**Kick-off: small six-axis industrial arm with pedestal and gripper**

Line builders and small machine shops order from our catalogue. They want a compact arm to move turned rings between conveyors and machines. Plan on 800 a year.

**Work**
- Load at the tool face is 3 kg, gripper included. Its centre lies up to 60 mm beyond the face and 30 mm off the axis. Wrist and gripper must carry it through 3 g.
- Reach is 677 mm from waist axis to wrist centre. Repeatability is ±0.05 mm.
- Travel with the gripper on: waist 300°, shoulder 170°, elbow 210° at any forearm roll, wrist bend ±100°, tool ±180°.
- Speed: 150°/s or more on the first three joints, 250°/s or more on the wrist's.
- Rings are oily, with bores of 61 to 66 mm, and are held by the bore. They must not drop if the air fails, and must not stick on release.

**Place**
- The pedestal is welded to the line's frame, within a 350 mm square, and puts the robot's foot 100 mm above it. Connectors reach no further than 270 mm from the waist axis. Everything together weighs 50 kg at most.
- Tool face: ISO 9409-1-31.5-4-M5.
- Our existing cabinet supplies 200 V, 1 kVA, through six servo amplifiers. Air is at 6 bar.
- Two shifts a day, oil mist, up to 40 °C. Electric cables stay inside; gripper hoses may cross the forearm outside.

**When things go wrong**
- Without power the arm holds its posture, and knows its position at restart, even after servicing with the cabinet off.
- If control fails at full speed, waist, shoulder and elbow must stop mechanically without breaking the arm's structure.

We have machining, sheet metal, welding, painting and assembly in house. Suppliers cover forging, extrusion, foundry work of all kinds, plastics, rubber, springs, gears, electronics, and catalogue drives and bearings.

---

**1. What the load asks of each joint**

At full stretch the load's centre lies 260 + √(410² + 90²) = 680 mm from the shoulder, so it asks 3 × 9.81 × 0.68 = 20 N m. I estimate the links, with their drives, at 4.5, 5.5, 2.5 and 1.5 kg from lower arm to wrist. They add 9.81 × (4.5×0.13 + 5.5×0.26 + 2.5×0.43 + 1.5×0.54) = 38 N m.

| Axis | Holds | Motor, ratio | Rated / peak N m |
|---|---|---|---|
| Waist | no weight | 200 W, 120 | 57 / 167 |
| Shoulder | 58 | 200 W, 160 | 67 / 176 |
| Elbow | about 21 | 100 W, 120 | 28 / 85 |
| Roll | 4.8 | 100 W, 80 | 8 / 24 |
| Bend | 4.8 | 50 W, 80 | 5.4 / 16 |
| Twist | 0.9 | 30 W, 50 | 3.3 / 10 |

At 3 g the bend needs 14.4 N m of its 16. The stretched arm's inertia about the waist is roughly 5.5 kg m², so 167 N m brings it to 210°/s in 0.12 s. Strain wave reducers serve all six joints: they give 50 to 160:1 in one stage without backlash. Each motor has a brake and an absolute encoder.

**2. An elbow that folds between two cheeks**

A single-sided arm would leave the elbow reducer's bearing to take all side load. I use a driven cheek and a support cheek, with a 6814 ball bearing opposite each reducer.

The elbow motor could sit in the lower arm and drive by belt. But the elbow's tail sweeps 161 mm and the shoulder head 56.5 mm, which leaves 260 − 161.3 − 56.5 = 42 mm between them. A 40 mm motor there has no room for walls. So the motor lies on the elbow axis inside the housing, and only a 25 mm web joins the cheeks.

**3. A waist that turns 340° with its cables inside**

A hollow waist reducer would pass the harness through the middle, but would push the 60 mm motor off the axis and add a belt. Instead the motor stands on the axis in the turret, and the reducer's output is bolted to a post in the base. The harness rolls in the 44 mm ring between post and drum. Its wrap ends at the clips, because the fold's 34 mm radius is too tight for a wrapped bundle.

The reducer's crossed roller bearing is the joint's only bearing. It is rated for 258 N m of tilt, against an estimated 245 at the shoulder's peak: too close for an estimate.

**4. A wrist whose axes meet in one point**

Roll uses a hollow size 17 reducer, so that cables pass through it. Its motor sits alongside and drives through a 25:40 belt. The sealed unit drags 0.27 N m, so 8 N m at the output asks (0.27 + 8/50) × 25/40 = 0.27 N m of the motor's 0.32.

Twist could be driven from the forearm through bevel gears, which would couple it to the bend and add backlash. I put its 88 mm motor in the tilting body. That costs 0.56 kg, or about 3 N m at the shoulder.

The bend motor lies across the forearm and drives by a 1:1 belt. Wave washers preload the two wrist bearings with 3 × 60 = 180 N, against (3 + 1.5) × 9.81 × 3 = 132 N from load and wrist.

**5. Stops for a runaway**

- Waist: a steel pin, 12 mm across, meets a cast lug. Peak torque brings 167/0.083 = 2.0 kN, at most 27 mm from the pin's seat: 54 N m. Mild steel would fold at 12³/6 × 235 = 68 N m. With the drive still pushing, the arm's 5.5 × 3.67²/2 = 37 J would fold it by 37/(68 − 54) = 2.6 rad, and the lug would slip past. The drum's wall is too close for a thicker pin, so this one is of C45, quenched and tempered to 490 MPa. Its surface yields from 83 N m and it folds at 12³/6 × 490 = 141 N m. A runaway bends it by 37/(141 − 54) = 0.43 rad, or 24°, and it is renewed. Its end still overlaps the lug by 28 × cos 24° − 18 = 7.6 mm. As it leans, the lug's upper edge bears on it with up to 141/0.018 = 7.8 kN. That puts 7800 × 6/(14 × 18²/6) = 62 MPa on the lug's neck and an estimated 140 MPa on the pin's seat; the castings yield near 200. But the bar hardens toward 700 MPa as it bends, which brings the seat to 140 × 700/490 = 200: seat and lug must be thickened, or shown to hold.
- Shoulder and elbow: a steel block on the reducer's flange meets urethane pads. By estimate the pads store 20 J and 8.9 J when squeezed by a third, against 19 J and 8.4 J arriving. At the worst roll the folded forearm would meet the lower arm at an estimated −45°, so the elbow's travel ends at −34°. Its pad is met 1° further on, and a third of its 19 mm, at a radius of 42 mm, is 8.6°: with the drive cut, the forearm stops at −43.6°.

**6. Holding an oily ring by its bore**

Three padded fingers spread from about 60 to 68 mm across. An air chuck with spring-held grip gives 3 × 120 × 0.4 = 144 N. A sprung ring pushes the work off with 14 to 23 N, also while it is held. With 3 − 0.9 = 2.1 kg of work at 3 g, that asks 62 + 23 = 85 N.

**7. Memory and supply**

A 3.6 V cell behind the connector plate keeps the encoders counting. A second battery socket takes the new cell before the old one comes out. The harness makes one spare turn in the connector box, so the plate can be drawn out for this. Two coded connectors serve axes 1 to 3 and 4 to 6.

**8. Making it at 800 a year**

- *Base, turret, lower arm, support cheek, elbow housing and cap, forearm:* A356, gravity die cast and milled. One turret from solid would start as a 47 kg block (322 × 232 × 234 mm). Pressure die casting would destroy the sand cores that the hollow links need. The process asks for 1.5° of draft, 1.5 mm of stock on most milled faces and walls of about 5 mm.
- *Four arm covers:* moulded ABS, 2.5 mm thick.
- *Motor plates, trunnions, wrist housings:* 6061, turned and then milled.
- *Wrist journals, shafts, tool flange:* C45, turned. *Waist stop pin:* C45, turned from bar that is bought quenched and tempered. *Stop blocks:* C45, milled.
- *Pedestal, hatches, brackets:* S235, laser cut; the pedestal is welded.
- *Gripper adapter and ring:* 6061, turned. *Fingers:* 6061 angle, sawn and milled. *Grommets:* nitrile, pressed in a mould. *Stop pads:* urethane strip, sawn.
- *Bought:* motors, reducers, bearings, seals, belts, small pulleys, chuck, connectors, fittings.

**9. Assembly and service**

1. Weld the pedestal. Build motor, plate and reducer of waist, shoulder and elbow as cartridges.
2. Fit two cartridges to the turret, lower it into the base, bolt it from below, and set the base on the pedestal.
3. Add connector plate, lower arm, elbow housing with its drives, then the support cheek, which settles on its two bearings before its screws are tightened.
4. Bolt on the forearm through its fork. Put the empty wrist body in, then trunnions, reducer, motor and belt from outside.
5. Add the twist motor and nose, plug the harness, and close the covers.
6. Set each joint's zero with a 4 mm key in both links' slots, then fit the gripper.

Harness strands go in link by link. Grease plugs serve every reducer but the roll unit, which is greased for life.

**10. Check against the brief**

- Load of 3 kg: met on torque, as tabled. Wrist at 3 g: met on torque. Grip at 3 g: to be tested; it needs a friction of 85/360 = 0.24 on oily rings, or else a stronger chuck.
- Reach: met, 150 + 260 + 267 = 677 mm.
- Repeatability: to be tested. The fork gives an estimated 0.22 mm under preload and 0.27 at 3 g. It must be stiffened if that costs the ±0.05.
- Travel: waist 340° for 300, shoulder 195° for 170, bend ±115° for 100 with the gripper: met. Elbow 224° at any roll, of an estimated 235° before the belt cover meets the lower arm at the worst one: met as drawn; the new pad must leave 210°. Tool ±180°: met; the hoses allow roll and twist about 360° together.
- Speed: met, 170°/s for 150 at the slowest main joint and 300°/s for 250 at the wrist.
- Bores of 61 to 66 mm: met, the fingers span 60 to 68. Grip without air and clean release: to be tested, since neither the chuck's spring force nor the pads' sticking is known. The chuck's maker must state the force; too little means another chuck.
- Pedestal 310 mm square for 350, foot at 100 mm, connectors to 240 mm for 270: met.
- Mass: met, 30 + 0.9 + 13.2 = 44 kg of 50 by estimate.
- Tool face: met, four M5 on 31.5 mm. Cabinet: 200 V and six axes met; the draw is to be tested, since 680 W at the motor shafts leaves only a third of 1 kVA for losses. At peak torque and full speed, waist and shoulder alone ask 167 × 3.67 + 176 × 2.97 = 1100 W, so the controller must limit them together. Air at 6 bar: met.
- Cables inside: met, in housings or under covers.
- Two shifts, oil mist, 40 °C: to be tested, and the lives of reducers and bearings worked out. The roll unit's bore may reach 85 °C; unless its maker allows that, the unit must change.
- Position without power: met by the backup cell, for about 1.6 Ah/0.2 mA = 8000 h, also while the cell is changed. A motor that has been unplugged needs its zero set again; the buyer must be asked if that will do. Posture: to be tested; the shoulder motor's brake must hold 58/160 = 0.36 N m.
- Runaway: not met yet; the waist's castings aren't shown to hold its pin, and pads and waist bearing fall short.

A trade-off I accept:
- The waist pin and the three main motors are reached only by parting a joint.

What I don't accept:
- The waist bearing has only 5% in hand on tilt.
- By tolerances, about one twist hub in twenty needs another flexspline. Its pilot needs more play, or its dowel hole a closer place.
- The pads are sized for a drive that has been cut; one that keeps pushing squeezes them further. At the worst roll the elbow has 10° from its pad to the lower arm. Over these the pad takes about 12 J, but 8.4 + 85 × 0.175 = 23 J arrive: the forearm strikes.
- A worst shoulder blow, 13 kN × 49 mm = 640 N m, exceeds the flange screws' friction of 8 × 8 kN × 0.15 × 48 mm = 460 N m. The flange may slip by its hole play, and the zero must be set again. The same blow tilts the waist bearing with 2.5 times its rating.

Still to be brought into the model that follows, which can't be released without all five:
1. Shoulder and elbow pads: work out new ones for drives that keep pushing. Length alone won't do. Squeezed by a third, each millimetre of the elbow's pad stores 8.9/19 = 0.47 J, but lets the drive add 85/42/3 = 0.67 J; the shoulder's is no better. They need a larger face or a stiffer urethane. If the shoulder's blow still exceeds 460 N m, its flange needs dowels.
2. Elbow pad at the folded end: move it further forward until, squeezed by such a drive, it stops the forearm clear of the lower arm at any roll. The brief leaves 224 − 210 = 14° for this. The parked elbow stands 1° from the end of its travel, and must open with it.
3. Waist bearing: choose one that its maker allows for the shoulder blow that then remains, and for the working tilt, summed from the model's masses. A larger reducer may add weight.
4. Waist pin: thicken its seat in the turret and the lug in the base, or show that they hold the hardened bar's 7.8 × 700/490 = 11 kN.
5. Twist hub: give its pilot more play, or its dowel hole a closer place.

design.py (build123d, millimetres) builds the pieces and their assembly, and ends with product, the parts list, where each made piece names the folder of its shop programs. Its other words: bodies: what moves as one, the first standing still; joins: how the copies of a body hold; joints: a tree, each at 0 in the pose drawn; stops: copies that meet at the end of a range; couples: gears, screws, belts and cables; springs: their two ends; cables: drawn only; order: each copy with the way it comes from, and how far; show: about six seconds of the product at work; stands: false if it is held, hung or bolted down; mounted: what a wall, door or bench holds; yearly: how many are made in a year; spec: the ratings, loads, sizes and flows of such a product; drives: what moves each axis; tools: tool points with their payload; tolerances: datums, sizes and fits that matter, by piece. Part 1 of 5:

FILE: design.py
"""Six-axis industrial arm, 3 kg payload, 677 mm reach, on its pedestal and with a three-jaw gripper."""
import math
from collections import defaultdict
from contextlib import contextmanager
from functools import cache
from typing import NamedTuple

from build123d import *


# Each link has its own frame: x forward along the arm, y to its left, z up. An outline is a
# counter-clockwise list of circles (x, z, radius) joined by tangents; a negative radius is a hollow.

# ---- axes
SHOULDER_X, SHOULDER_Z = 150, 300
ARM_LENGTH, ELBOW_OFFSET, FOREARM_LENGTH, FLANGE_X = 260, 60, 260, 90
POSE = {"waist": 104, "shoulder": 69, "elbow": -33, "roll": 0, "bend": 12, "twist": 0}  # from arm upright, forearm level
TRAVEL = {"waist": (-170, 170), "shoulder": (-45, 150), "elbow": (-34, 190), "roll": (-180, 180), "bend": (-135, 135), "twist": (-350, 350)}
OVERRUN = 1  # from the end of the travel to the stop
# Each joint has a slot in both its links. It stands at zero when one 4 mm gauge key enters both.
ZERO_SLOT, ZERO_DEPTH = 4, 2

# ---- shop practice
DRAFT, WALL, STOCK, LEAD_IN, BLEND = 1.5, 5, 1.5, 0.5, 6
COVER_WALL, COVER_DRAFT = 2.5, 3
EDGE_BREAK = 0.4  # on cut edges that a hand meets
SLIP = 0.02  # a pilot, or a dowel that centres, is so much under its bore
DOWEL_SLIP = 0.03  # a hole that slides over a driving dowel takes the stock reamer that is so much over size
BEARING_GRIP = 0.01  # a bearing's journal is so much over size; a ball bearing's outer ring slides in an H7 seat
NIP, FLOAT = 0.15, 0.5  # a clamped ring stands so much proud of its seat; a floating one has so much room
RUBBER_GRIP = 0.25  # rubber-cased seals, caps and grommets are sold so much over their bores
PITCH = {3: 0.5, 4: 0.7, 5: 0.8, 6: 1, 8: 1.25, 10: 1.5}
CLEARANCE = {3: 3.4, 4: 4.5, 5: 5.5, 6: 6.6, 8: 9, 10: 11}
HEAD = {3: 5.5, 4: 7, 5: 8.5, 6: 10, 8: 13, 10: 16}  # ISO 4762
SUNK_HEAD = {3: 6.72, 4: 8.96}  # ISO 10642
KEY = {3: 2.5, 4: 3, 5: 4, 6: 5, 8: 6, 10: 8}

# ---- pedestal
PEDESTAL, PEDESTAL_HEIGHT, PEDESTAL_TOP, PEDESTAL_WALL = 310, 100, 12, 5
PEDESTAL_CORNER = 1
SERVICE_HOLE, HAND_HOLE = 80, (140, 60)  # in its top and its back, for the waist's grease plugs

# ---- base, z = 0 on its mounting face
FOOT, FOOT_HEIGHT, FOOT_CORNER, FOOT_BOLTS, FOOT_SEAT = 222, 14, 8, 186, 36
FOOT_DOWELS, DOWEL_SLOT = [(-103, 65), (-103, -65)], 1  # the first locates the foot; the second clocks it, in a slot with so much room each way
DRUM_R, DRUM_TOP, DRUM_FLOOR, DRUM_WALL = 100, 131, 9, 6
POST_R, POST_BORE_R, POST_ROOF = 50, 42, 10  # carries the waist reducer's output
BOX_X, BOX_HALF, BOX_TOP = 182, 60, 118
BOX_BOSS_D, BOX_BOSS_DEPTH = 9, 13  # the box has an even wall up to its mouth, and a boss for each screw
BOX_MID = (FOOT_HEIGHT + BOX_TOP) / 2
BOX_SCREWS = [(y, BOX_MID + z) for y in (-53, 53) for z in (-43, 0, 43)]
BASE_CLIP_AT, BASE_EARTH, BASE_EARTH_X = (0, -60), (-40, 105), 174
# The waist's stop pin bears the drive's peak torque. A runaway of 37 J bends it 24 degrees at up to 7.8 kN, and it is then renewed.
WAIST_STOP_R, STOP_PIN_D, STOP_PIN_SEAT, STOP_PIN_LENGTH = 83, 12, 24, 52
BASE_LUG, BASE_LUG_Z = [(83, 5, 2), (83, -5, 2), (85, -16, -8), (100, -22, 5), (100, 22, 5), (85, 16, -8)], (102, 116)  # the rising harness swings past its tip
# The harness rolls between the drum's floor and a guide ring that hangs under the turret; the gap round the ring is narrower than any strand.
GUIDE_R, GUIDE_BORE, GUIDE_T, GUIDE_CLIP_TURN, NOTCH_TURN, NOTCH_HALF = 90, 96, 3, 100, 168, 33
# The harness rises through the ring's notch, and the stop lug passes it as the turret goes on.
GUIDE_NOTCH = [(NOTCH_TURN - NOTCH_HALF, 87.2, 3), (NOTCH_TURN, 117, -60), (NOTCH_TURN + NOTCH_HALF, 87.2, 3)]  # angle, distance and radius of its arcs
GUIDE_POST, GUIDE_POST_PCD = (4, 35, 7, 6, 8), 132  # thread, length, across flats, stud, depth of thread

PANEL_SIZE, PANEL_T = (118, 102), 4
SOCKETS, SOCKET_CUT_OUT, SOCKET_SCREWS = [(-24, 10), (10, 10)], (22, 50), 32
SOCKET_BODY, SOCKET_FLANGE, SOCKET_INSERT, HOOD_LENGTH = (28, 56, 18), 4, 10, 36
HOOD_RIM, PEGS, PEG_D, PEG_END = 5, [(-14, 11), (14, 11)], 5, 16.5
LEVER_HALF, LEVER_T, LEVER_EYE, LEVER_GRIP = 15.2, 0.8, 4.5, (33, 20)  # a locking lever at each end of a socket
CODINGS, CODING_RIB = {"A": 12, "B": -12}, 3  # a rib on one side of the insert, so far from its middle
PANEL_AIR, EARTH_STUD, TRAY_SCREWS = [(36, 33), (36, 2)], (36, -15), [(-38, -30), (-7, -30), (14, -30)]
TRAY_HALF, TRAY_DEPTH, TRAY_FLOOR, TRAY_TOP, TRAY_T = 44, 62, -41, -24, 2
BOARD_SIZE, BOARD_AT, BOARD_HOLES, STANDOFF = (44, 40, 1.6), (-20, 36), [(x, y) for x in (-18, 18) for y in (-16, 16)], 6
BOARD_PLUGS = [(15, 1), (5, 13), (-12, -5), (2, -5)]  # battery, spare battery, two ways out
BATTERY_SCREW, BATTERY_D, BATTERY_LENGTH = (14, 36), 17, 33

# ---- turret
SKIRT_R, SKIRT_Z, SKIRT_TOP, SKIRT_BORE_R = 116, 122, 140, 101
CONE = [(107, 143), (74, 176)]  # radius, height
TURRET_SEAT, TURRET_FLOOR = 134, 146
TURRET_HALF, TURRET_EDGE, HEAD_R = 78, 12, 56
JOINT_HALF, JOINT_WALL = 44, 12  # machined side faces of turret and elbow housing
TURRET_PLAN = [(-36, -42, 36), (54, -40, 38), (56, 0, 40), (54, 40, 38), (-36, 42, 36), (-46, 17, 55), (-22, 0, 82), (-46, -17, 55)]
TURRET_SIDE = [(-130, 110, 20), (-28, 110, 20), (SHOULDER_X, SHOULDER_Z, HEAD_R), (-130, 215, 20)]
ROOF_Z, ROOF_SLOPE, ROOF_CROWN = 296, 24, 700
RELIEF_R = (81, 93)  # room for the arm's cheeks, at the head and at the turret's side
HATCH_AT, HATCH_D, HATCH_BORE, HATCH_PCD, HATCH_Y = (0, 220), 86, 62, 74, 80
HATCH_SPACER, TURRET_EARTH = 15, (-64, 24)
LUG_HOLES, LUG_PAD = [(-33, 216), (-33, 196)], (-46, -20, 184, 228, 8)  # for the transport bracket
ZERO_LUG, ZERO_LUG_HALF = (110, 120, SKIRT_Z, 131), 5  # at the waist's zero its slot stands over the one in the foot

# ---- lower arm: drive cheek with web on the left, support cheek on the right
DRIVE_CHEEK = [(0, 0, 70), (ARM_LENGTH, 0, 58), (186, 46, -28), (94, 46, -28)]
DRIVE_IN, DRIVE_RIM, DRIVE_OUT, HUB_FLOOR = 48, 100, 116, 8
DRIVE_POCKET = [(74, -48, 10), (190, -42, 10), (190, 1, 10), (74, 1, 10)]
DRIVE_SCREWS = [(-63, 0), (50, -54), (216, -46), (207, 10), (60, 20)]
WEB_X, WEB_Z, WEB_SIZE = 85, -14, (25, 60)
WEB_SCREWS = [(WEB_X, WEB_Z + z) for z in (-19, 0, 19)]
SUPPORT_CHEEK = [(0, 0, 53), (ARM_LENGTH, 0, 51), (192, 42, -25), (69, 42, -25)]
SUPPORT_IN, SUPPORT_RIM, SUPPORT_OUT = -51, -72, -90
SUPPORT_FLOOR, SUPPORT_PAD, SUPPORT_HUB = -57, -62, -66
SUPPORT_POCKET = (97, 188, -43, 8)
SUPPORT_SCREWS = [(54, -39), (206, -39), (198, 3), (62, 3)]
CLIP_SCREWS = [(124, -34), (164, -34)]
ARM_EARTH = (144, -1)
SUPPORT_BEARING = (70, 90, 10)  # 6814
TRUNNION_D, TRUNNION_FLANGE, TRUNNION_PILOT, TRUNNION_PCD = 108, 6.5, 78, 96
TRUNNION_BORE, TRUNNION_MOUTH = 64, 72

# ---- elbow housing
ELBOW_SIDE = [(0, 0, 57), (34, 99, 10), (8, 113, 14), (-96, 109, 16), (-102, 70, 18)]
ELBOW_HALF, ELBOW_EDGE, BARREL_R = 41, 8, 60
NECK_R, NECK_X = 47, (24, 38, 60)
CAP_X, CAP_WALL, CAP_FLOOR = -68, 4, 5
CAP_SCREWS = [(-32, 116), (32, 116), (-22, 25), (22, 25)]
ELBOW_PAD_Z, AIR_PORTS, USER_HOLES = 129, [(23, -20), (5, -20)], [(-50, -20), (-50, 20)]
AIR_BOSS, USER_BOSS_D = [(*port, 9) for port in AIR_PORTS], 17
ROLL_SEAT, ROLL_BULKHEAD = 46, 34
LEDGE_X, LEDGE_GAP, LEDGE_Z, LEDGE_RELIEF = (-3, 3), 15, (42, 78), 35  # carry the roll motor
LEDGE_SCREWS = [(y, z) for y in (-20, 20) for z in (52, 72)]
BELT_WINDOW, BELT_WINDOW_D, BELT_HATCH_D, BELT_HATCH_PCD, BELT_HATCH_Y = (2, 90), 38, 55, 46, 42  # for the roll belt
ELBOW_CLIP_AT, ELBOW_EARTH, AIR_BOSS_Z = (-7, 30), (30, 97), 111

# ---- forearm, x = 0 on the elbow axis
FOREARM_SIDE = [(90, -18, 20), (FOREARM_LENGTH, 0, 44), (90, 18, 20)]
COLLAR = [(61, NECK_R), (88, NECK_R), (132, 36)]  # x, radius
BELT_RIM, BELT_OUT, CABLE_RIM = -50.5, -69.5, 38
CABLE_OUT, CABLE_SLOPE = 56, 3.3  # over the bend axis; the cover falls toward the root, where the arm passes it
FORK_HALF, FORK_FLOOR, CROTCH_X, CROTCH_HALF, CROTCH_BORE = 29.5, 35, 182, 27, 47
FORK_FACE, BEND_LIP, CABLE_LIP = 28, 2, 3  # the bosses' milled inner faces, and the lips between them and the bearings' seats
WINDOW_X, WINDOW_HALF, ROOT_FACE = (77, 176), 33, 75.5
PAD_X, PAD_HALF, PAD_Z = (140, 168), 26, 45
FOREARM_SCREWS = [(x, z * way) for x, z in ((101, 28), (208, 32)) for way in (-1, 1)]
BEND_MOTOR_Y, BEND_PLATE_SCREWS = -48, [(x, z) for x in (-19, 19) for z in (-26.5, 26.5)]
BEND_BEARING, CABLE_BEARING = (25, 37, 7), (30, 42, 7)  # 6805 and 6806
# Three nested wave washers preload both bearings with 180 N; wrist and payload pull with 130 N at 3 g.
WAVE_WASHER, WAVE_WASHERS, WAVE_HEIGHT = (30, 36.6, 0.4), 3, 1.7  # each gives 60 N at this height
FORK_GIVE = 0.25  # the preload draws the wrist so far toward the reducer; it comes off the drive trunnion's length and the bend bearing's lip
BEND_CORED, CABLE_CORED = WAVE_WASHER[0] - 3, CABLE_BEARING[1] - 6  # the fork's bores as cast
BEND_SPLINE_Y, BEND_BOSS_Y, FORK_BOSS_D, RING_COVER_PCD = -47, -49.5, 60, 50
ROLL_CLIP_AT, WRIST_TIE_AT, WRIST_CLIP_AT, FOREARM_EARTH = (118, 27), (188, -9), (214, 0), (205, -14)
ROLL_CLIP_Y = 30

# ---- wrist, x = 0 on the bend axis
WRIST_R, WRIST_HALF, WRIST_TAIL, WRIST_TAIL_R, WRIST_WAIST = 34, 27.5, -64, 25, -14
WRIST_FACE, HOUSING_X, FLANGE_CAP_X = 31, (36, 76.5), 84
MOTOR_POCKET, POCKET_FLOOR, TAIL_BORE, TAIL_FLOOR = 43, -13, 40, -60
LEAD_GROOVE, LEAD_GROOVE_D = [(22, -2.5), (22, 2.5)], 6  # takes the twist motor's gland and leads
NOSE_SCREWS = [(y, z) for y in (-14, 14) for z in (-26.5, 26.5)]
NOSE_DOWELS = [(0, -29.5), (0, 29.5)]
DRIVE_PILOT, CABLE_PILOT, CABLE_BORE, CABLE_TRUNNION_PCD = 10, 17, 14, 23
TWIST_SPLINE_X, FLANGE_BEARING, FLANGE_SEAL = 45.5, (25, 41, 8), (40, 47, 4)
PILOT_BEARING, INPUT_BEARING = (4, 9, 4), (6, 15, 5)  # 684 and 696
SET_DOWEL_PCD, BEND_GREASE_PCD, TWIST_GREASE = 18.5, 32, [(-6, 60), (6, 60)]
FLANGE_D, FLANGE_RECESS, FLANGE_PCD = 40, 20, 31.5  # ISO 9409-1-31.5-4-M5

# ---- gripper, z = 0 on the tool flange
ADAPTER_D, ADAPTER_T = 92, 12
CHUCK_D, CHUCK_H, CHUCK_PCD, CHUCK_PILOT = 62, 36, 50, 18
JAW_R, JAW_SIZE, JAW_STROKE, JAW_SCREWS = 18, (18, 10, 11), 2, (-4, 4)
FINGER_R, FINGER_FOOT, FINGER_LENGTH, FINGER_T = 31, 22, 21, 5  # for work with a bore of 61 to 66; the cups only carry it
FINGER_LEAD, FINGER_LEAD_ANGLE, FINGER_PAD, PAD_SUNK = 3, 30, (15, JAW_SIZE[1], 2), 1.5
POST_D, POST_BORE, POST_PCD = 8, 6.2, 80
STRIPPER_D, STRIPPER_BORE, STRIPPER_T = 98, 70, 10
STRIPPER_BOLT, STRIPPER_STROKE = (6, 60, 10, 4.5, 9.5), 16  # ISO 7379: shoulder, its length, head, its height, thread length
STRIPPER_SPRING = {"wire": 0.7, "outer": 10, "active_coils": 16, "free_length": 72, "fitted_length": STRIPPER_BOLT[1] - ADAPTER_T}  # 14 to 23 N in all

# ---- harness
LARGE_HYBRID, HYBRID, TWIST_LEAD, AIR_TUBE, EARTH_WIRE, WRAP_T = 5.5, 5, 3.6, 4, 2, 1
WAIST_BUNDLE, ARM_BUNDLE = 16 + 2 * WRAP_T, 14 + 2 * WRAP_T  # the strands, packed tight in a spiral wrap
# Bore, arm, width and screw of the clips; each has the size of what it holds, so that its cushion grips.
CLIPS = {"Battery clip": (BATTERY_D, 15, 12, 4), "Waist clip": (WAIST_BUNDLE, 15, 12, 4), "Arm clip": (ARM_BUNDLE, 15, 12, 4),
         "Roll clip": (2 * HYBRID, 10, 8, 3), "Small clip": (7, 8, 6, 3)}
GROMMET_BORE, GROMMET_PROUD, GROMMET_PCD, GROMMET_STEP, GROMMET_GRIP, GROMMET_SLIT = 43, 2, 55, 15, 0.4, 1
GROMMET_STRANDS = [HYBRID, AIR_TUBE, AIR_TUBE, EARTH_WIRE, HYBRID, HYBRID, HYBRID]


class Motor(NamedTuple):
    """An enclosed AC servo motor with brake and absolute encoder."""
    name: str
    watts: int
    frame: float
    spigot: float
    pcd: float
    screw: int
    shaft: float
    shaft_length: float
    stator: float
    brake: tuple  # diameter, length
    encoder: tuple


MOTOR_200 = Motor("Motor 200 W", 200, 60, 50, 70, 5, 14, 30, 52, (48, 30), (38, 20))
MOTOR_100 = Motor("Motor 100 W", 100, 40, 30, 46, 3, 8, 25, 52, (36, 28), (34, 18))
MOTOR_ROLL = MOTOR_100._replace(name="Roll motor", shaft_length=19)  # the same, with a plain shaft for a pulley
MOTOR_50 = MOTOR_100._replace(name="Motor 50 W", watts=50, shaft=6, shaft_length=18, stator=45)  # 91 long
MOTOR_30 = MOTOR_100._replace(name="Motor 30 W", watts=30, shaft=6, shaft_length=16, stator=42)  # 88 long
FLAT_DEPTH, TWIN_GLAND, TWIN_GLAND_BACK = 0.5, (4.2, 8, 8), 20.5  # the twist motor's two leads leave backward along its side
MOTOR_FLANGE, MOTOR_SPIGOT, GLAND_BACK, GLAND_D, GLAND_HEIGHT = 5, 2.5, 5, 9, 2
# Each motor has a 4-pole power and an 8-pole signal connector: on its brake, or on a lead where no hand reaches the motor.
PLUG_SIZES, SOCKET_SIZE = {"Power": (8, 7, 7), "Signal": (9, 5, 5)}, (10, 8, 17)  # width, height, length; a plug's nose is as long again
WITH_LEAD = (MOTOR_200, MOTOR_30)


class Unit(NamedTuple):
    """A housed strain wave reducer with its own crossed roller bearing, and the plate that joins it to its motor."""
    motor: Motor
    d: float
    pcd: float
    screws: int
    body: float
    length: float
    teeth_d: float
    output: float
    output_pcd: float
    output_screw: int
    recess: float
    pilot: float
    seal: tuple


WAIST_UNIT = Unit(MOTOR_200, 110, 100, 12, 90, 46, 63.5, 76, 58, 8, 80, 82, (15, 24, 6))  # its larger bearing alone takes the arm's tilt
UNIT_25 = Unit(MOTOR_200, 107, 96, 8, 84, 46, 63.5, 58, 42, 8, 80, 82, (15, 24, 6))
UNIT_20 = Unit(MOTOR_100, 93, 82, 8, 70, 38, 51, 45, 32, 6, 66, 58, (10, 18, 6))
UNIT_FLANGE, OUTPUT_SCREWS, PLATE_T, PLATE_PILOT, PLATE_SPIGOT = 10, 8, 6, 3, 4.5
GREASE_PORTS, SMALL_PLUG_LENGTH = [(-6, 0), (6, 0)], 2  # inlet and outlet
STOP_WIDTH, STOP_END, STOP_FOOT, STOP_SUNK, STOP_ROOM, WELL_ROOM = 13, 5.5, 9, 5, 1.5, 12
STOP_SCREW, STOP_DOWEL, STOP_DOWEL_TURN = {UNIT_25: 1, UNIT_20: 0}, (5, 20), 7  # the first of a block's two screws; its two dowels
# Arm, payload and rotor run into them with 19 J and 8.4 J at full speed; squeezed by a third they store 20 J and 8.9 J.
BUMPER_LENGTH = {UNIT_25: 27, UNIT_20: 19}

# hollow strain wave unit 17 of the roll axis
ROLL_D, ROLL_FLANGE, ROLL_PCD, ROLL_SCREWS, ROLL_BODY, ROLL_DEPTH, ROLL_OUT, ROLL_IN = 84, 7, 74, 12, 64, 28.5, 20, 35.5
ROLL_BORE, ROLL_SHAFT, ROLL_OUT_D, ROLL_OUT_PCD, ROLL_IN_D, ROLL_IN_PCD = 19, 24, 54, 40, 32, 25.5
TUBE_D, TUBE_BORE, TUBE_GLUE, TUBE_END = 16, 14, 0.1, -4

# strain wave sets 14 of the wrist
SET_D, SET_PCD, SET_TEETH_D, SET_BOSS, SET_BORE, SET_BOSS_PCD, SET_ROOM = 50, 44, 35.6, 23, 11, 17, 38
LONG_CUP, SHORT_CUP = (6, 18.5, 3), (4.5, 6.5, 2)  # spline width, cup beyond it, boss

# HTD 3M belts
BELT_PITCH, BELT_WIDTH, BELT_BACK, BELT_LAND, GROOVE_DEPTH, GROOVE_WIDTH = 3, 6, 0.8, 0.38, 1.28, 2
SMALL_TEETH, LARGE_TEETH, PULLEY_FACE, PULLEY_FLANGE = 25, 40, 7, 0.8
ROLL_BELT_TEETH, ROLL_CENTRES, BEND_BELT_TEETH = 58, 37.56, 101
BEND_CENTRES = (BEND_BELT_TEETH - SMALL_TEETH) * BELT_PITCH / 2
BEND_MOTOR_X, BEND_BELT_Y, BRACKET_T = FOREARM_LENGTH - BEND_CENTRES, -62.1, 3

X, Y, Z = Vector(1, 0, 0), Vector(0, 1, 0), Vector(0, 0, 1)
UP = (Align.CENTER, Align.CENTER, Align.MIN)
DOWN = (Align.CENTER, Align.CENTER, Align.MAX)
CENTRE = [(0, 0)]


# ================================================================ sketches and features

def ring(pcd, count, start=0.0, centre=(0, 0)):
    """The places on a bolt circle."""
    turns = [math.radians(start + 360 * k / count) for k in range(count)]
    return [(centre[0] + pcd / 2 * math.cos(t), centre[1] + pcd / 2 * math.sin(t)) for t in turns]


def on_x(x, spots):
    return [Vector(x, y, z) for y, z in spots]


def on_y(y, spots):
    return [Vector(x, y, z) for x, z in spots]


def on_z(z, spots):
    return [Vector(x, y, z) for x, y in spots]


def oblong(u0, u1, v0, v1, r):
    """The outline of a rectangle with round corners."""
    return [(u0 + r, v0 + r, r), (u1 - r, v0 + r, r), (u1 - r, v1 - r, r), (u0 + r, v1 - r, r)]


def inset(circles, by):
    return [(u, v, r - by) for u, v, r in circles]


def outline(circles):
    """The face inside an outline of arcs and tangents."""
    if len(circles) == 1:
        return Face(Wire.make_circle(circles[0][2], Plane(origin=circles[0][:2])))
    pairs = list(zip(circles, circles[1:] + circles[:1]))
    normals = [math.atan2(b[1] - a[1], b[0] - a[0]) - math.acos((a[2] - b[2]) / math.dist(a[:2], b[:2])) for a, b in pairs]
    point = lambda c, t: Vector(c[0] + c[2] * math.cos(t), c[1] + c[2] * math.sin(t))
    edges = []
    for k, (a, b) in enumerate(pairs):
        before, after = normals[k - 1], normals[k]
        turn = (after - before) % math.copysign(math.tau, a[2])
        edges += [Edge.make_three_point_arc(point(a, before), point(a, before + turn / 2), point(a, after)), Edge.make_line(point(a, after), point(b, after))]
    return Face(Wire(edges))


def slab(circles, axis, start, end, draft=DRAFT, edge=0):
    """An outline drawn from start to end along an axis. It narrows by the draft, and its far edge is rounded."""
    plane = Plane(axis * start, x_dir=Y if axis == X else X, z_dir=axis * (end - start))
    way = plane.y_dir.dot(Y if axis == Z else Z)
    circles = circles if way > 0 else [(u, -v, r) for u, v, r in reversed(circles)]
    with BuildPart() as body:
        extrude(outline(circles), amount=abs(end - start), dir=Z, taper=draft)
        if edge:
            fillet(body.faces().sort_by(Axis.Z)[-1].edges(), edge)
    return plane.location * body.part


def bosses(spots, d, axis, start, end, draft=DRAFT, edge=0):
    return [slab([(u, v, d / 2)], axis, start, end, draft, edge) for u, v in spots]


def turned(profile):
    """A half section in the XZ plane from corners (radius, z) or (radius, z, chamfer)."""
    points = []
    for k, corner in enumerate(profile):
        here = Vector(corner[0], 0, corner[1])
        beside = [Vector(p[0], 0, p[1]) for p in (profile[k - 1], profile[(k + 1) % len(profile)])]
        points += [here + (p - here).normalized() * corner[2] for p in beside] if len(corner) > 2 else [here]
    return Face(Wire.make_polygon(points))


def facing(point, z_dir, x_dir=None):
    return Plane(point, x_dir=x_dir or (Y if abs(z_dir.X) > 0.5 else X), z_dir=z_dir).location


class Cut(NamedTuple):
    """A machined feature. It starts at each point of at and goes depth into the metal, against out.
    face: d is (width, height), and the stock above the point comes off. spot: the same, round. well: a square pocket, d is (width, corner).
    pocket, seat (milled and bored, with a lead-in), bore (drilled and bored), slot (between two points), drill, ream and tap: d is the diameter.
    channel: a slot that a smaller cutter mills flank by flank. edge: a chamfer round a face or a through hole; d is the outline that the cutter's point follows."""
    name: str
    kind: str
    at: list
    out: Vector
    d: object
    depth: float = STOCK
    through: bool = False
    countersink: float = 0

    @property
    def pitch(self):
        return PITCH[self.d]

    def planes(self):
        return [Plane(p, x_dir=Y if abs(self.out.X) > 0.5 else X, z_dir=self.out) for p in self.at]

    @property
    def pilot(self):
        """Diameter and full depth of the hole that is drilled first."""
        if self.kind == "tap":
            return round(self.d - self.pitch + 0.01, 1), self.depth + 3 * self.pitch
        return (round(self.d - 0.2, 1), self.depth + 1) if self.kind == "ream" else (self.d, self.depth)


def edge_groove(cut, reach=2.5):
    """The vee that a chamfer mill sweeps along its path."""
    axis = Vector(*map(abs, cut.out))
    tip, face = (p.dot(axis) for p in (cut.at[0] - cut.out * cut.depth, cut.at[0]))
    path = slab(cut.d, axis, tip, face, 0).faces().sort_by(Axis(cut.at[0], cut.out))[0].outer_wire()
    point, across = path @ 0, cut.out.cross(path % 0)
    with BuildPart() as groove:
        sweep(Face(Wire.make_polygon([point, *[point + (cut.out + across * way) * reach for way in (1, -1)]])), path)
    return groove.part


def machine(cuts):
    """Takes the machined features out of the part that is being built."""
    for cut in cuts:
        if cut.kind == "edge":
            add(edge_groove(cut), mode=Mode.SUBTRACT)
            continue
        with BuildPart() as tool:
            if cut.kind == "face":
                Box(*cut.d, cut.depth + 1, align=UP)
            elif cut.kind == "spot":
                Cylinder(cut.d / 2, cut.depth + 1, align=UP)
            elif cut.kind == "well":
                half = cut.d[0] / 2
                extrude(outline(oblong(-half, half, -half, half, cut.d[1])), amount=cut.depth, dir=-Z)
            elif cut.kind in ("slot", "channel"):
                end = cut.planes()[0].to_local_coords(cut.at[1])
                extrude(outline([(0, 0, cut.d / 2), (end.X, end.Y, cut.d / 2)]), amount=cut.depth, dir=-Z)
            else:
                r = cut.d / 2
                edge = LEAD_IN if cut.kind == "seat" else cut.countersink / 2 - r
                mouth = [(r + edge, 0), (r, -edge)] if edge > 0 else [(r, 0)]
                floor = [(0, -cut.depth)]
                if cut.kind in ("tap", "ream") and not cut.through:
                    d, deep = cut.pilot
                    floor = [(d / 2, -cut.depth), (d / 2, -deep), (0, -deep - d / 2 * math.tan(math.radians(20)))]
                revolve(turned([(0, 0), *mouth, (r, -cut.depth), *floor]), Axis.Z)
        add([plane.location * tool.part for plane in cut.planes()[:1 if cut.kind in ("slot", "channel") else None]], mode=Mode.SUBTRACT)


def zero_slot(axis, ends, out, depth=ZERO_DEPTH):
    return Cut(f"{axis} zero slot", "channel", ends, out, ZERO_SLOT, depth)


def edge_break(name, circles, out, level, drafted=0, hole=False):
    """Breaks the edge of the face at a level; on its way there the outline has narrowed over the drafted height."""
    path = inset(circles, drafted * math.tan(math.radians(DRAFT)) + (EDGE_BREAK if hole else -EDGE_BREAK))
    return Cut(f"edge of the {name}", "edge", [out * sum(out) * level], out, path, 2 * EDGE_BREAK, hole)


# ================================================================ pedestal and castings

FOOT_HOLES = [(x * FOOT_BOLTS / 2, y * FOOT_BOLTS / 2) for x in (-1, 1) for y in (-1, 1)]
PEDESTAL_CUTS = [
    Cut("robot bolts", "tap", on_z(PEDESTAL_TOP, FOOT_HOLES), Z, 10, PEDESTAL_TOP, True),
    Cut("robot dowels", "ream", on_z(PEDESTAL_TOP, FOOT_DOWELS), Z, 6, PEDESTAL_TOP, True),
]
PEDESTAL_OUTLINE = oblong(-PEDESTAL / 2, PEDESTAL / 2, -PEDESTAL / 2, PEDESTAL / 2, PEDESTAL_CORNER)
HAND_HOLE_OUTLINE = [(way * (HAND_HOLE[0] - HAND_HOLE[1]) / 2, 0, HAND_HOLE[1] / 2) for way in (-1, 1)]
HAND_HOLE_EDGES = [edge_break("hand hole", HAND_HOLE_OUTLINE, out, level, hole=True) for out, level in ((Z, PEDESTAL_WALL), (-Z, 0))]


def make_pedestal_top():
    with BuildPart() as top:
        extrude(outline(PEDESTAL_OUTLINE), amount=PEDESTAL_TOP, dir=Z)
        chamfer(top.edges().group_by(Axis.Z)[-1], EDGE_BREAK)
        Hole(SERVICE_HOLE / 2)
        machine(PEDESTAL_CUTS)
    return top.part


def make_pedestal_wall():
    with BuildPart() as wall:
        Box(PEDESTAL - PEDESTAL_WALL, PEDESTAL_HEIGHT - PEDESTAL_TOP, PEDESTAL_WALL, align=UP)
    return wall.part


def make_pedestal_back():
    with BuildPart() as wall:
        add(make_pedestal_wall())
        extrude(outline(HAND_HOLE_OUTLINE), amount=PEDESTAL_WALL, dir=Z, mode=Mode.SUBTRACT)
        machine(HAND_HOLE_EDGES)
    return wall.part


def output_cuts(unit, on, level, out, floor, centre=(0, 0)):
    """Where a link is bolted to a reducer's output: pilot, bolt ring, ways to the grease plugs and a face for the heads."""
    way = sum(out)
    back = level - way * floor
    return [
        Cut("output pilot", "seat", on(level + way * PLATE_PILOT, [centre]), out, unit.output, PLATE_PILOT),
        Cut("face for the output screws", "spot", on(back, [centre]), -out, unit.output + 2),
        Cut("output screws", "drill", on(level, ring(unit.output_pcd, OUTPUT_SCREWS, 0, centre)), out, CLEARANCE[unit.output_screw], floor, True),
        Cut("ways to the grease plugs", "drill", on(level, [(centre[0] + u, centre[1] + v) for u, v in GREASE_PORTS]), out, 9, floor, True),
    ]


WAIST_OUTPUT = TURRET_SEAT - PLATE_T - WAIST_UNIT.length
BASE_CUTS = [
    Cut("mounting face", "face", on_z(0, CENTRE), -Z, (FOOT, FOOT)),
    Cut("top of the post", "spot", on_z(WAIST_OUTPUT + PLATE_PILOT, CENTRE), Z, 2 * POST_R + 2),
    *output_cuts(WAIST_UNIT, on_z, WAIST_OUTPUT, Z, POST_ROOF),
    Cut("seats of the foot bolts", "spot", on_z(FOOT_HEIGHT, FOOT_HOLES), Z, FOOT_SEAT),
    Cut("foot bolts", "drill", on_z(0, FOOT_HOLES), -Z, CLEARANCE[10], FOOT_HEIGHT, True),
    Cut("locating dowel", "ream", on_z(0, FOOT_DOWELS[:1]), -Z, 6, 9),
    Cut("slot for the clocking dowel", "channel", [Vector(FOOT_DOWELS[1]) + Y * way * DOWEL_SLOT for way in (-1, 1)], -Z, 6, 9),
    zero_slot("waist", on_z(0, [(-FOOT / 2 - 2, 0), (4 - FOOT / 2, 0)]), -Z, FOOT_HEIGHT + 0.5),
    Cut("harness clip screw", "tap", on_z(0, [BASE_CLIP_AT]), -Z, 4, DRUM_FLOOR, True),
    Cut("connector face", "face", on_x(BOX_X, [(0, BOX_MID)]), X, (2 * BOX_HALF + 2, BOX_TOP + 2), 3 * STOCK),
    Cut("connector plate screws", "tap", on_x(BOX_X, BOX_SCREWS), X, 4, 8),
    Cut("face for the earth", "spot", on_x(BASE_EARTH_X, [BASE_EARTH]), X, 12),
    Cut("earth screw", "tap", on_x(BASE_EARTH_X, [BASE_EARTH]), X, 4, 6),
]


@cache
def base_skin():
    with BuildPart() as skin:
        add(slab(oblong(-FOOT / 2, FOOT / 2, -FOOT / 2, FOOT / 2, FOOT_CORNER), Z, FOOT_HEIGHT, -STOCK))
        add(slab([(0, 0, DRUM_R)], Z, FOOT_HEIGHT, DRUM_TOP))
        fillet([e for e in skin.edges().filter_by(GeomType.CIRCLE) if abs(e.radius - DRUM_R) < 0.01], 5)
        with BuildSketch(Plane.YZ) as box:
            with Locations((0, BOX_MID)):
                Trapezoid(2 * BOX_HALF, BOX_TOP - FOOT_HEIGHT, 90 - DRAFT)
            fillet(box.vertices().group_by(Axis.Y)[-1], 6)
        extrude(amount=BOX_X + 3 * STOCK)
        fillet(skin.edges(Select.NEW).filter_by_position(Axis.Z, BOX_MID / 2, DRUM_TOP), BLEND)
        split(bisect_by=Plane((BOX_X + STOCK, 0, BOX_TOP), z_dir=X.rotate(Axis.Y, -DRAFT)), keep=Keep.BOTTOM)
    return skin.part


@cache
def base_room():
    """The ring-shaped room for the cable loop, and the connector box that opens into it."""
    with BuildPart() as room:
        add(slab([(0, 0, DRUM_R - DRUM_WALL)], Z, DRUM_FLOOR, DRUM_TOP + 20))
        add(slab([(0, 0, POST_R)], Z, DRUM_FLOOR, WAIST_OUTPUT + PLATE_PILOT + STOCK), mode=Mode.SUBTRACT)
        fillet(room.edges().group_by(Axis.Z)[0], 4)
        half, box_floor = BOX_HALF - DRUM_WALL - 1, FOOT_HEIGHT + DRUM_WALL
        for floor, end in ((DRUM_FLOOR, FOOT / 2 - DRUM_WALL), (box_floor, BOX_X + 25)):
            add(slab(oblong(-half, half, floor, BOX_TOP - DRUM_WALL, 4), X, POST_R + 20, end, 0))
        add(bosses(BOX_SCREWS, BOX_BOSS_D, X, BOX_X + 3 * STOCK, BOX_X - BOX_BOSS_DEPTH, 0), mode=Mode.SUBTRACT)
        add(slab(BASE_LUG, Z, *BASE_LUG_Z, 0), mode=Mode.SUBTRACT)
        add(slab([(*BASE_EARTH, 5), (BASE_EARTH[0], BOX_TOP, 5)], X, BASE_EARTH_X - 1, BASE_EARTH_X - 11, 0), mode=Mode.SUBTRACT)
        add(bosses([BASE_EARTH], 9, X, BASE_EARTH_X - 1, BASE_EARTH_X + STOCK, 0), mode=Mode.SUBTRACT)
    return room.part


def base_hollow():
    return slab([(0, 0, POST_BORE_R + 1)], Z, -STOCK, WAIST_OUTPUT - POST_ROOF - STOCK, edge=1.5)


@cache
def cast_base():
    with BuildPart() as base:
        add(base_skin())
        add([base_room(), base_hollow()], mode=Mode.SUBTRACT)
    return base.part


def make_base():
    with BuildPart() as base:
        add(cast_base())
        machine(BASE_CUTS)
    return base.part


def drive_cuts(unit, on, level, out, centre=(0, 0), turn=0, thread=JOINT_WALL):
    """Where a link carries a motor plate and its reducer."""
    return [
        Cut("motor plate pilot", "seat", on(level, [centre]), out, unit.pilot, JOINT_WALL, True),
        Cut("reducer screws", "tap", on(level, ring(unit.pcd, unit.screws, turn, centre)), out, 5, thread, thread == JOINT_WALL),
    ]


def trunnion_cuts(centre):
    return [
        Cut("trunnion pilot", "seat", on_y(-JOINT_HALF, [centre]), -Y, TRUNNION_PILOT, JOINT_WALL, True),
        Cut("trunnion screws", "tap", on_y(-JOINT_HALF, ring(TRUNNION_PCD, 6, 30, centre)), -Y, 4, 7),
    ]


SHOULDER = (SHOULDER_X, SHOULDER_Z)
HARNESS_HOLE, HARNESS_HOLE_D, GUIDE_POSTS = (-69, 0), 24, ring(GUIDE_POST_PCD, 3)
TURRET_CUTS = [
    Cut("waist seat", "spot", on_z(TURRET_SEAT, CENTRE), -Z, 2 * WAIST_STOP_R + 16),
    *drive_cuts(WAIST_UNIT, on_z, TURRET_SEAT, -Z),
    Cut("harness hole", "seat", on_z(TURRET_SEAT, [HARNESS_HOLE]), -Z, HARNESS_HOLE_D, JOINT_WALL, True),
    Cut("waist stop pin", "ream", on_z(TURRET_SEAT, [(WAIST_STOP_R, 0)]), -Z, STOP_PIN_D, STOP_PIN_SEAT),
    Cut("earth screw", "tap", on_z(TURRET_SEAT, [TURRET_EARTH]), -Z, 4, 6),
    Cut("guide posts", "tap", on_z(TURRET_SEAT, GUIDE_POSTS), -Z, GUIDE_POST[0], 7.2),
    zero_slot("waist", on_z(SKIRT_Z, [(ZERO_LUG[1] + 2, 0), (SKIRT_BORE_R + 4, 0)]), -Z, 2 * ZERO_DEPTH),
    *[Cut("side of the head", "spot", on_y(way * JOINT_HALF, [SHOULDER]), Y * way, 2 * HEAD_R + 4) for way in (1, -1)],
    *drive_cuts(UNIT_25, on_y, JOINT_HALF, Y, SHOULDER),
    *trunnion_cuts(SHOULDER),
    zero_slot("shoulder", on_y(JOINT_HALF, [(SHOULDER_X, SHOULDER_Z - HEAD_R - r) for r in (16, 0)]), Y, ZERO_DEPTH + 1),
    Cut("hatch face", "spot", on_y(HATCH_Y, [HATCH_AT]), Y, HATCH_D + 4),
    Cut("hatch screws", "tap", on_y(HATCH_Y, ring(HATCH_PCD, 4, 45, HATCH_AT)), Y, 4, 7),
    Cut("transport pad", "spot", on_y(-HATCH_Y, LUG_HOLES), -Y, 36),
    Cut("transport threads", "tap", on_y(-HATCH_Y, LUG_HOLES), -Y, 6, JOINT_WALL, True),
    *[edge_break("head", [(*SHOULDER, HEAD_R + 0.5)], Y * way, way * JOINT_HALF, JOINT_HALF) for way in (1, -1)],
    edge_break("hatch face", [(*HATCH_AT, (HATCH_D + 1) / 2)], Y, HATCH_Y, JOINT_WALL),
    edge_break("transport pad", oblong(*LUG_PAD), -Y, -HATCH_Y, JOINT_WALL),
]


def turret_body(wall):
    """The housing over the waist motor and the neck that leans forward to the shoulder, less a wall all round."""
    side, edge = inset(TURRET_SIDE, wall), TURRET_EDGE - wall
    with BuildPart() as body:
        with BuildSketch(Plane((0, 0, ROOF_Z), x_dir=Y, z_dir=X.rotate(Axis.Y, -ROOF_SLOPE))):
            with Locations((0, -ROOF_CROWN)):
                Circle(ROOF_CROWN - wall)
        extrude(amount=SHOULDER_Z, both=True)
        add(slab(inset(TURRET_PLAN, wall), Z, TURRET_FLOOR if wall else SKIRT_TOP - 1, 2 * SHOULDER_Z, 0), mode=Mode.INTERSECT)
        fillet([e for e in body.edges() if e.bounding_box().min.Z > CONE[-1][1]], edge)
        for way in (1, -1):
            with Locations(Plane((SHOULDER_X, way * (JOINT_HALF - 1 - wall), SHOULDER_Z), z_dir=Y * way)):
                Cone(RELIEF_R[0] + wall, RELIEF_R[1] + wall, TURRET_HALF - JOINT_HALF + 2, align=UP, mode=Mode.SUBTRACT)
        with BuildPart(mode=Mode.ADD):
            add([slab(side, Y, 0, way * (JOINT_HALF - 1 - wall), edge=edge - 4) for way in (1, -1)])
            split(bisect_by=Plane.YZ)
            split(bisect_by=Plane.XY.offset(TURRET_FLOOR))
    return body.part


@cache
def turret_skin():
    with BuildPart() as skin:
        revolve(turned([(0, SKIRT_Z), (SKIRT_R, SKIRT_Z, EDGE_BREAK), (SKIRT_R, SKIRT_TOP), *CONE, (0, CONE[-1][1])]), Axis.Z)
        fillet(skin.edges().filter_by(GeomType.CIRCLE).group_by(Axis.Z)[2], 6)
        add(turret_body(0))
        fillet(skin.edges(Select.NEW), BLEND)
        for way in (1, -1):
            add(slab([(*SHOULDER, HEAD_R + 0.5)], Y, 0, way * (JOINT_HALF + STOCK)))
        add(bosses([HATCH_AT], HATCH_D + 1, Y, HATCH_Y - JOINT_WALL, HATCH_Y + STOCK))
        add(slab(oblong(*LUG_PAD), Y, JOINT_WALL - HATCH_Y, -HATCH_Y - STOCK))
        add([slab(oblong(*ZERO_LUG, 2), Y, 0, way * ZERO_LUG_HALF, edge=1) for way in (1, -1)])
    return skin.part


@cache
def turret_room():
    with BuildPart() as room:
        add(turret_body(WALL))
        for way, bore in ((1, UNIT_25.pilot), (-1, TRUNNION_PILOT)):
            add(bosses([SHOULDER], 2 * HEAD_R, Y, way * (JOINT_HALF - JOINT_WALL), way * JOINT_HALF, 0), mode=Mode.SUBTRACT)
            add(bosses([SHOULDER], bore - 2 * STOCK, Y, way * (JOINT_HALF - JOINT_WALL - 1), way * (JOINT_HALF + 20)))
        add(bosses([HATCH_AT], HATCH_D, Y, HATCH_Y - JOINT_WALL, HATCH_Y, 0), mode=Mode.SUBTRACT)
        add(bosses(LUG_HOLES, 16, Y, JOINT_WALL - HATCH_Y, -HATCH_Y, 0), mode=Mode.SUBTRACT)
        add(bosses([HATCH_AT], HATCH_BORE, Y, HATCH_Y - JOINT_WALL - 1, HATCH_Y + 20))
        add(bosses([(WAIST_STOP_R, 0)], 2 * STOP_PIN_D + 2, Z, TURRET_SEAT, TURRET_SEAT + STOP_PIN_SEAT + 7, edge=4), mode=Mode.SUBTRACT)
        add(bosses(CENTRE, WAIST_UNIT.pilot - 2 * STOCK, Z, SKIRT_Z, TURRET_FLOOR + 1, 0))
        add(bosses(CENTRE, 2 * SKIRT_BORE_R, Z, SKIRT_Z - 20, TURRET_SEAT - STOCK, 0))  # the skirt laps the drum as a labyrinth
    return room.part


@cache
def cast_turret():
    with BuildPart() as turret:
        add(turret_skin())
        add(turret_room(), mode=Mode.SUBTRACT)
    return turret.part


def make_turret():
    with BuildPart() as turret:
        add(cast_turret())
        machine(TURRET_CUTS)
    return turret.part


ARM_ENDS = [(0, 0), (ARM_LENGTH, 0)]
SHOULDER_OUTPUT, ELBOW_OUTPUT = (JOINT_HALF + PLATE_T + unit.length for unit in (UNIT_25, UNIT_20))
ARM_HUBS = [(UNIT_25, ARM_ENDS[0], SHOULDER_OUTPUT), (UNIT_20, ARM_ENDS[1], ELBOW_OUTPUT)]
ELBOW_TURN = 150  # the elbow motor's socket looks toward the rear cap


def stop_half(unit):
    """A stop block spans two of the reducer's screws, which lie at this angle from its middle."""
    return 180 / unit.screws


def stop_radii(unit):
    """Stop block and bumpers lie close round the reducer's body."""
    inner = unit.body / 2 + 0.5
    return inner, inner + STOP_WIDTH


def block_halves(unit):
    """Half the angles of a stop block's foot, which reaches past its screws, and of its finger, which stands between them."""
    return [stop_half(unit) + way * math.degrees(2 * STOP_END / unit.pcd) for way in (1, -1)]


def stop_turn(unit):
    """From the reducer's first screw to the middle of its stop block."""
    return (2 * STOP_SCREW[unit] + 1) * stop_half(unit)


def stop_dowels(unit, turn=0):
    return [ring(unit.pcd, 1, turn + way * STOP_DOWEL_TURN)[0] for way in (-1, 1)]


def stop_height(unit):
    """Of the block, from the reducer's flange to just short of the floor of the arm's well."""
    return unit.length - UNIT_FLANGE - PLATE_PILOT - STOP_ROOM


def lug_height(unit):
    """Lug and bumpers pass over the block's foot."""
    return stop_height(unit) - STOP_FOOT


def bumper_mitre(unit):
    return math.degrees(math.atan(BUMPER_LENGTH[unit] / sum(stop_radii(unit))))


def lug_flanks(unit, at, level, block, travel):
    """The two flanks of the lug in a well; block is the angle at which the stop block's first screw stands when the axis is at zero."""
    well = facing(on_y(level - PLATE_PILOT, [at])[0], -Y) * Rot(Z=block - stop_half(unit) + sum(travel) / 2 + 180)
    half = 180 - (travel[1] - travel[0]) / 2 - OVERRUN - block_halves(unit)[1] - 2 * bumper_mitre(unit)
    return [well * Rot(Z=side * half) * facing((0, 0, (lug_height(unit) + STOP_ROOM) / 2), (Y * side).rotate(Axis.X, side * DRAFT)) for side in (-1, 1)]


FLANKS = {UNIT_25: lug_flanks(*ARM_HUBS[0], 90, TRAVEL["shoulder"]), UNIT_20: lug_flanks(*ARM_HUBS[1], ELBOW_TURN - 90, TRAVEL["elbow"])}
LOWER_ARM_CUTS = [
    *[cut for unit, at, level in ARM_HUBS for cut in output_cuts(unit, on_y, level, -Y, HUB_FLOOR, at)],
    zero_slot("shoulder", on_y(DRIVE_IN, [(r - DRIVE_CHEEK[0][2], 0) for r in (-1, 12)]), -Y, 2 * ZERO_DEPTH),
    zero_slot("elbow", on_y(DRIVE_IN, [(ARM_LENGTH, r - DRIVE_CHEEK[1][2]) for r in (-1, 8)]), -Y, 2 * ZERO_DEPTH),
    Cut("cover screws", "tap", on_y(DRIVE_RIM, DRIVE_SCREWS), Y, 4, 9),
    Cut("end of the web", "face", on_y(SUPPORT_IN, [(WEB_X, WEB_Z)]), -Y, WEB_SIZE),
    Cut("support screws", "tap", on_y(SUPPORT_IN, WEB_SCREWS), -Y, 6, 16),
]


def lower_arm_pockets():
    """What the drive cover hides: the pocket between the hubs, and the dish for the elbow's screws."""
    return [slab(DRIVE_POCKET, Y, DRIVE_RIM, DRIVE_IN + WALL + 2, edge=4), *bosses(ARM_ENDS[1:], UNIT_20.output + 12, Y, DRIVE_RIM, ELBOW_OUTPUT + HUB_FLOOR + STOCK, 30)]


def stop_lug(unit, at, level):
    """It grows from the wall and the floor of a reducer's well, and backs a bumper with each flank"""
    floor = level - PLATE_PILOT + STOCK
    top = level - PLATE_PILOT - lug_height(unit)
    with BuildPart() as lug:
        add(bosses([at], unit.d + WELL_ROOM + 1, Y, top, floor, 0))
        add(bosses([at], unit.body + 4, Y, top, floor), mode=Mode.SUBTRACT)
        for flank in FLANKS[unit]:
            split(bisect_by=Plane(flank), keep=Keep.BOTTOM)
    return lug.part


@cache
def cast_lower_arm():
    with BuildPart() as arm:
        add(slab(DRIVE_CHEEK, Y, DRIVE_RIM, DRIVE_IN, edge=2))
        web = oblong(WEB_X - WEB_SIZE[0] / 2, WEB_X + WEB_SIZE[0] / 2, WEB_Z - WEB_SIZE[1] / 2, WEB_Z + WEB_SIZE[1] / 2, 9)
        add(slab(web, Y, DRIVE_IN + WALL, SUPPORT_IN - STOCK))
        add(lower_arm_pockets(), mode=Mode.SUBTRACT)
        add(bosses(ARM_ENDS[:1], UNIT_25.output + 1, Y, DRIVE_RIM, SHOULDER_OUTPUT + HUB_FLOOR + STOCK))
        for unit, at, level in ARM_HUBS:
            add(bosses([at], unit.d + WELL_ROOM, Y, DRIVE_IN, level - PLATE_PILOT, edge=STOP_ROOM), mode=Mode.SUBTRACT)
            add(stop_lug(unit, at, level))
    return arm.part


def make_lower_arm():
    with BuildPart() as arm:
        add(cast_lower_arm())
        machine(LOWER_ARM_CUTS)
    return arm.part


SUPPORT_BORE = SUPPORT_BEARING[1] - 6
SUPPORT_SIZE = (ARM_LENGTH + 2 * SUPPORT_CHEEK[0][2] + 2, 2 * SUPPORT_CHEEK[0][2] + 2)

ARM_SUPPORT_CUTS = [
    Cut("cover face", "face", on_y(SUPPORT_RIM, [(ARM_LENGTH / 2, 0)]), -Y, SUPPORT_SIZE),
    Cut("inner face", "face", on_y(SUPPORT_IN, [(ARM_LENGTH / 2, 0)]), Y, SUPPORT_SIZE),
    Cut("cable ways", "pocket", on_y(SUPPORT_IN, ARM_ENDS), Y, SUPPORT_BORE, SUPPORT_IN - SUPPORT_HUB, True),
    Cut("bearing seats", "seat", on_y(SUPPORT_IN, ARM_ENDS), Y, SUPPORT_BEARING[1], SUPPORT_BEARING[2] + 1 + 2 * FLOAT),
    Cut("faces for the web screws", "spot", on_y(SUPPORT_PAD, WEB_SCREWS), -Y, 14, SUPPORT_PAD - SUPPORT_HUB + STOCK),
    Cut("faces for clips and earth", "spot", on_y(SUPPORT_PAD, [*CLIP_SCREWS, ARM_EARTH]), -Y, 17),
    Cut("web screws", "drill", on_y(SUPPORT_IN, WEB_SCREWS), Y, CLEARANCE[6], SUPPORT_IN - SUPPORT_PAD, True),
    Cut("cover screws", "tap", on_y(SUPPORT_RIM, SUPPORT_SCREWS), -Y, 4, 9),
    Cut("clip and earth screws", "tap", on_y(SUPPORT_PAD, [*CLIP_SCREWS, ARM_EARTH]), -Y, 4, 7.2),
    edge_break("cover face", SUPPORT_CHEEK, -Y, SUPPORT_RIM, STOCK),
    edge_break("inner face", SUPPORT_CHEEK, Y, SUPPORT_IN, SUPPORT_IN - SUPPORT_RIM + STOCK),
]


@cache
def cast_arm_support():
    rim = SUPPORT_RIM - STOCK
    with BuildPart() as cheek:
        add(slab(SUPPORT_CHEEK, Y, rim, SUPPORT_IN + STOCK))
        add(slab(inset(SUPPORT_CHEEK, WALL - 1), Y, rim, SUPPORT_HUB, edge=2), mode=Mode.SUBTRACT)
        add(slab(oblong(*SUPPORT_POCKET, 6), Y, SUPPORT_HUB, SUPPORT_FLOOR, edge=3), mode=Mode.SUBTRACT)
        add(bosses(SUPPORT_SCREWS, 12, Y, SUPPORT_IN, rim))
        add([slab([(x, z, 6), (x, z + math.copysign(9, z - WEB_Z), 6)], Y, SUPPORT_IN, SUPPORT_PAD - STOCK) for x, z in [*CLIP_SCREWS, ARM_EARTH]])
        add(bosses(ARM_ENDS, SUPPORT_BORE - 2 * STOCK, Y, rim, SUPPORT_IN + STOCK), mode=Mode.SUBTRACT)
    return cheek.part


def make_arm_support():
    with BuildPart() as cheek:
        add(cast_arm_support())
        machine(ARM_SUPPORT_CUTS)
    return cheek.part


ROLL_AXIS = (0, ELBOW_OFFSET)
ELBOW_TOP = ELBOW_SIDE[2][1] + ELBOW_SIDE[2][2]
CAP_SIZE = (2 * ELBOW_HALF + 4, ELBOW_TOP + 14)
BELT_HATCH_SCREWS = ring(BELT_HATCH_PCD, 3, 60)
ELBOW_HOUSING_CUTS = [
    *[Cut("side of the barrel", "spot", on_y(way * JOINT_HALF, CENTRE), Y * way, 2 * BARREL_R, 2 * STOCK) for way in (1, -1)],
    *drive_cuts(UNIT_20, on_y, JOINT_HALF, Y, turn=ELBOW_TURN, thread=11.3),
    *trunnion_cuts((0, 0)),
    zero_slot("elbow", on_y(JOINT_HALF, [(BARREL_R + 1, 0), (BARREL_R - 9, 0)]), Y),
    zero_slot("roll", on_y(-NECK_R, [(NECK_X[2] + x, ELBOW_OFFSET) for x in (4, -5)]), -Y),
    Cut("belt hatch face", "spot", on_y(BELT_HATCH_Y, [BELT_WINDOW]), Y, BELT_HATCH_D + 3),
    Cut("belt hatch screws", "tap", on_y(BELT_HATCH_Y, [(BELT_WINDOW[0] + x, BELT_WINDOW[1] + z) for x, z in BELT_HATCH_SCREWS]), Y, 3, BELT_HATCH_Y - ELBOW_HALF + WALL, True),
    Cut("end of the neck", "spot", on_x(NECK_X[2], [ROLL_AXIS]), X, 2 * NECK_R + 2),
    Cut("room for the roll reducer", "pocket", on_x(NECK_X[2], [ROLL_AXIS]), X, ROLL_D + 1, NECK_X[2] - ROLL_SEAT),
    Cut("roll reducer seat", "seat", on_x(ROLL_SEAT, [ROLL_AXIS]), X, ROLL_BODY, ROLL_SEAT - ROLL_BULKHEAD, True),
    Cut("roll reducer screws", "tap", on_x(ROLL_SEAT, ring(ROLL_PCD, ROLL_SCREWS, 15, ROLL_AXIS)), X, 3, 8),
    Cut("cap face", "face", on_x(CAP_X, [(0, ELBOW_TOP / 2)]), -X, CAP_SIZE),
    Cut("cap screws", "tap", on_x(CAP_X, CAP_SCREWS), -X, 4, 8),
    Cut("clip screw", "tap", on_x(CAP_X, [ELBOW_CLIP_AT]), -X, 3, 6),
    Cut("earth screw", "tap", on_x(CAP_X, [ELBOW_EARTH]), -X, 4, 6),
    Cut("motor ledges", "spot", on_x(LEDGE_X[0], LEDGE_SCREWS), -X, 14),
    Cut("motor bracket screws", "tap", on_x(LEDGE_X[0], LEDGE_SCREWS), -X, 4, LEDGE_X[1] - LEDGE_X[0], True),
    Cut("top bosses", "spot", on_z(ELBOW_PAD_Z, AIR_PORTS + USER_HOLES), Z, 26),
    Cut("air ports", "tap", on_z(ELBOW_PAD_Z, AIR_PORTS), Z, 10, ELBOW_PAD_Z - AIR_BOSS_Z, True),
    Cut("threads for the user's valves", "tap", on_z(ELBOW_PAD_Z, USER_HOLES), Z, 6, 12, True),
    *[edge_break("barrel", [(0, 0, BARREL_R)], Y * way, way * JOINT_HALF, JOINT_HALF) for way in (1, -1)],
    edge_break("belt hatch face", [(*BELT_WINDOW, (BELT_HATCH_D + 1) / 2)], Y, BELT_HATCH_Y, BELT_HATCH_Y - ELBOW_HALF + WALL),
    edge_break("neck", [(*ROLL_AXIS, NECK_R)], X, NECK_X[2]),
    edge_break("air boss", AIR_BOSS, Z, ELBOW_PAD_Z, ELBOW_PAD_Z - AIR_BOSS_Z),
    *[edge_break("valve boss", [(*at, USER_BOSS_D / 2)], Z, ELBOW_PAD_Z, ELBOW_PAD_Z - ELBOW_TOP + WALL) for at in USER_HOLES],
]


def elbow_body(wall):
    with BuildPart() as body:
        add([slab(inset(ELBOW_SIDE, wall), Y, 0, way * (ELBOW_HALF - wall), edge=ELBOW_EDGE - wall) for way in (1, -1)])
    return body.part


@cache
def elbow_skin():
    with BuildPart() as skin:
        add(elbow_body(0))
        split(bisect_by=Plane.YZ.offset(CAP_X - STOCK))
        add([slab([(0, 0, BARREL_R)], Y, 0, way * (JOINT_HALF + STOCK)) for way in (1, -1)])
        with BuildSketch(Plane.XZ):
            with Locations((0, ELBOW_OFFSET)):
                Polygon((NECK_X[0], 0), (NECK_X[2] + STOCK, 0), (NECK_X[2] + STOCK, NECK_R), (NECK_X[1], NECK_R), (NECK_X[0], ELBOW_HALF - 2), align=None)
        revolve(axis=Axis((0, *ROLL_AXIS), X))
        add(slab(AIR_BOSS, Z, AIR_BOSS_Z, ELBOW_PAD_Z + STOCK))
        add(bosses([BELT_WINDOW], BELT_HATCH_D + 1, Y, ELBOW_HALF - WALL, BELT_HATCH_Y + STOCK))
        add(bosses(USER_HOLES, USER_BOSS_D, Z, ELBOW_TOP - WALL, ELBOW_PAD_Z + STOCK))
    return skin.part
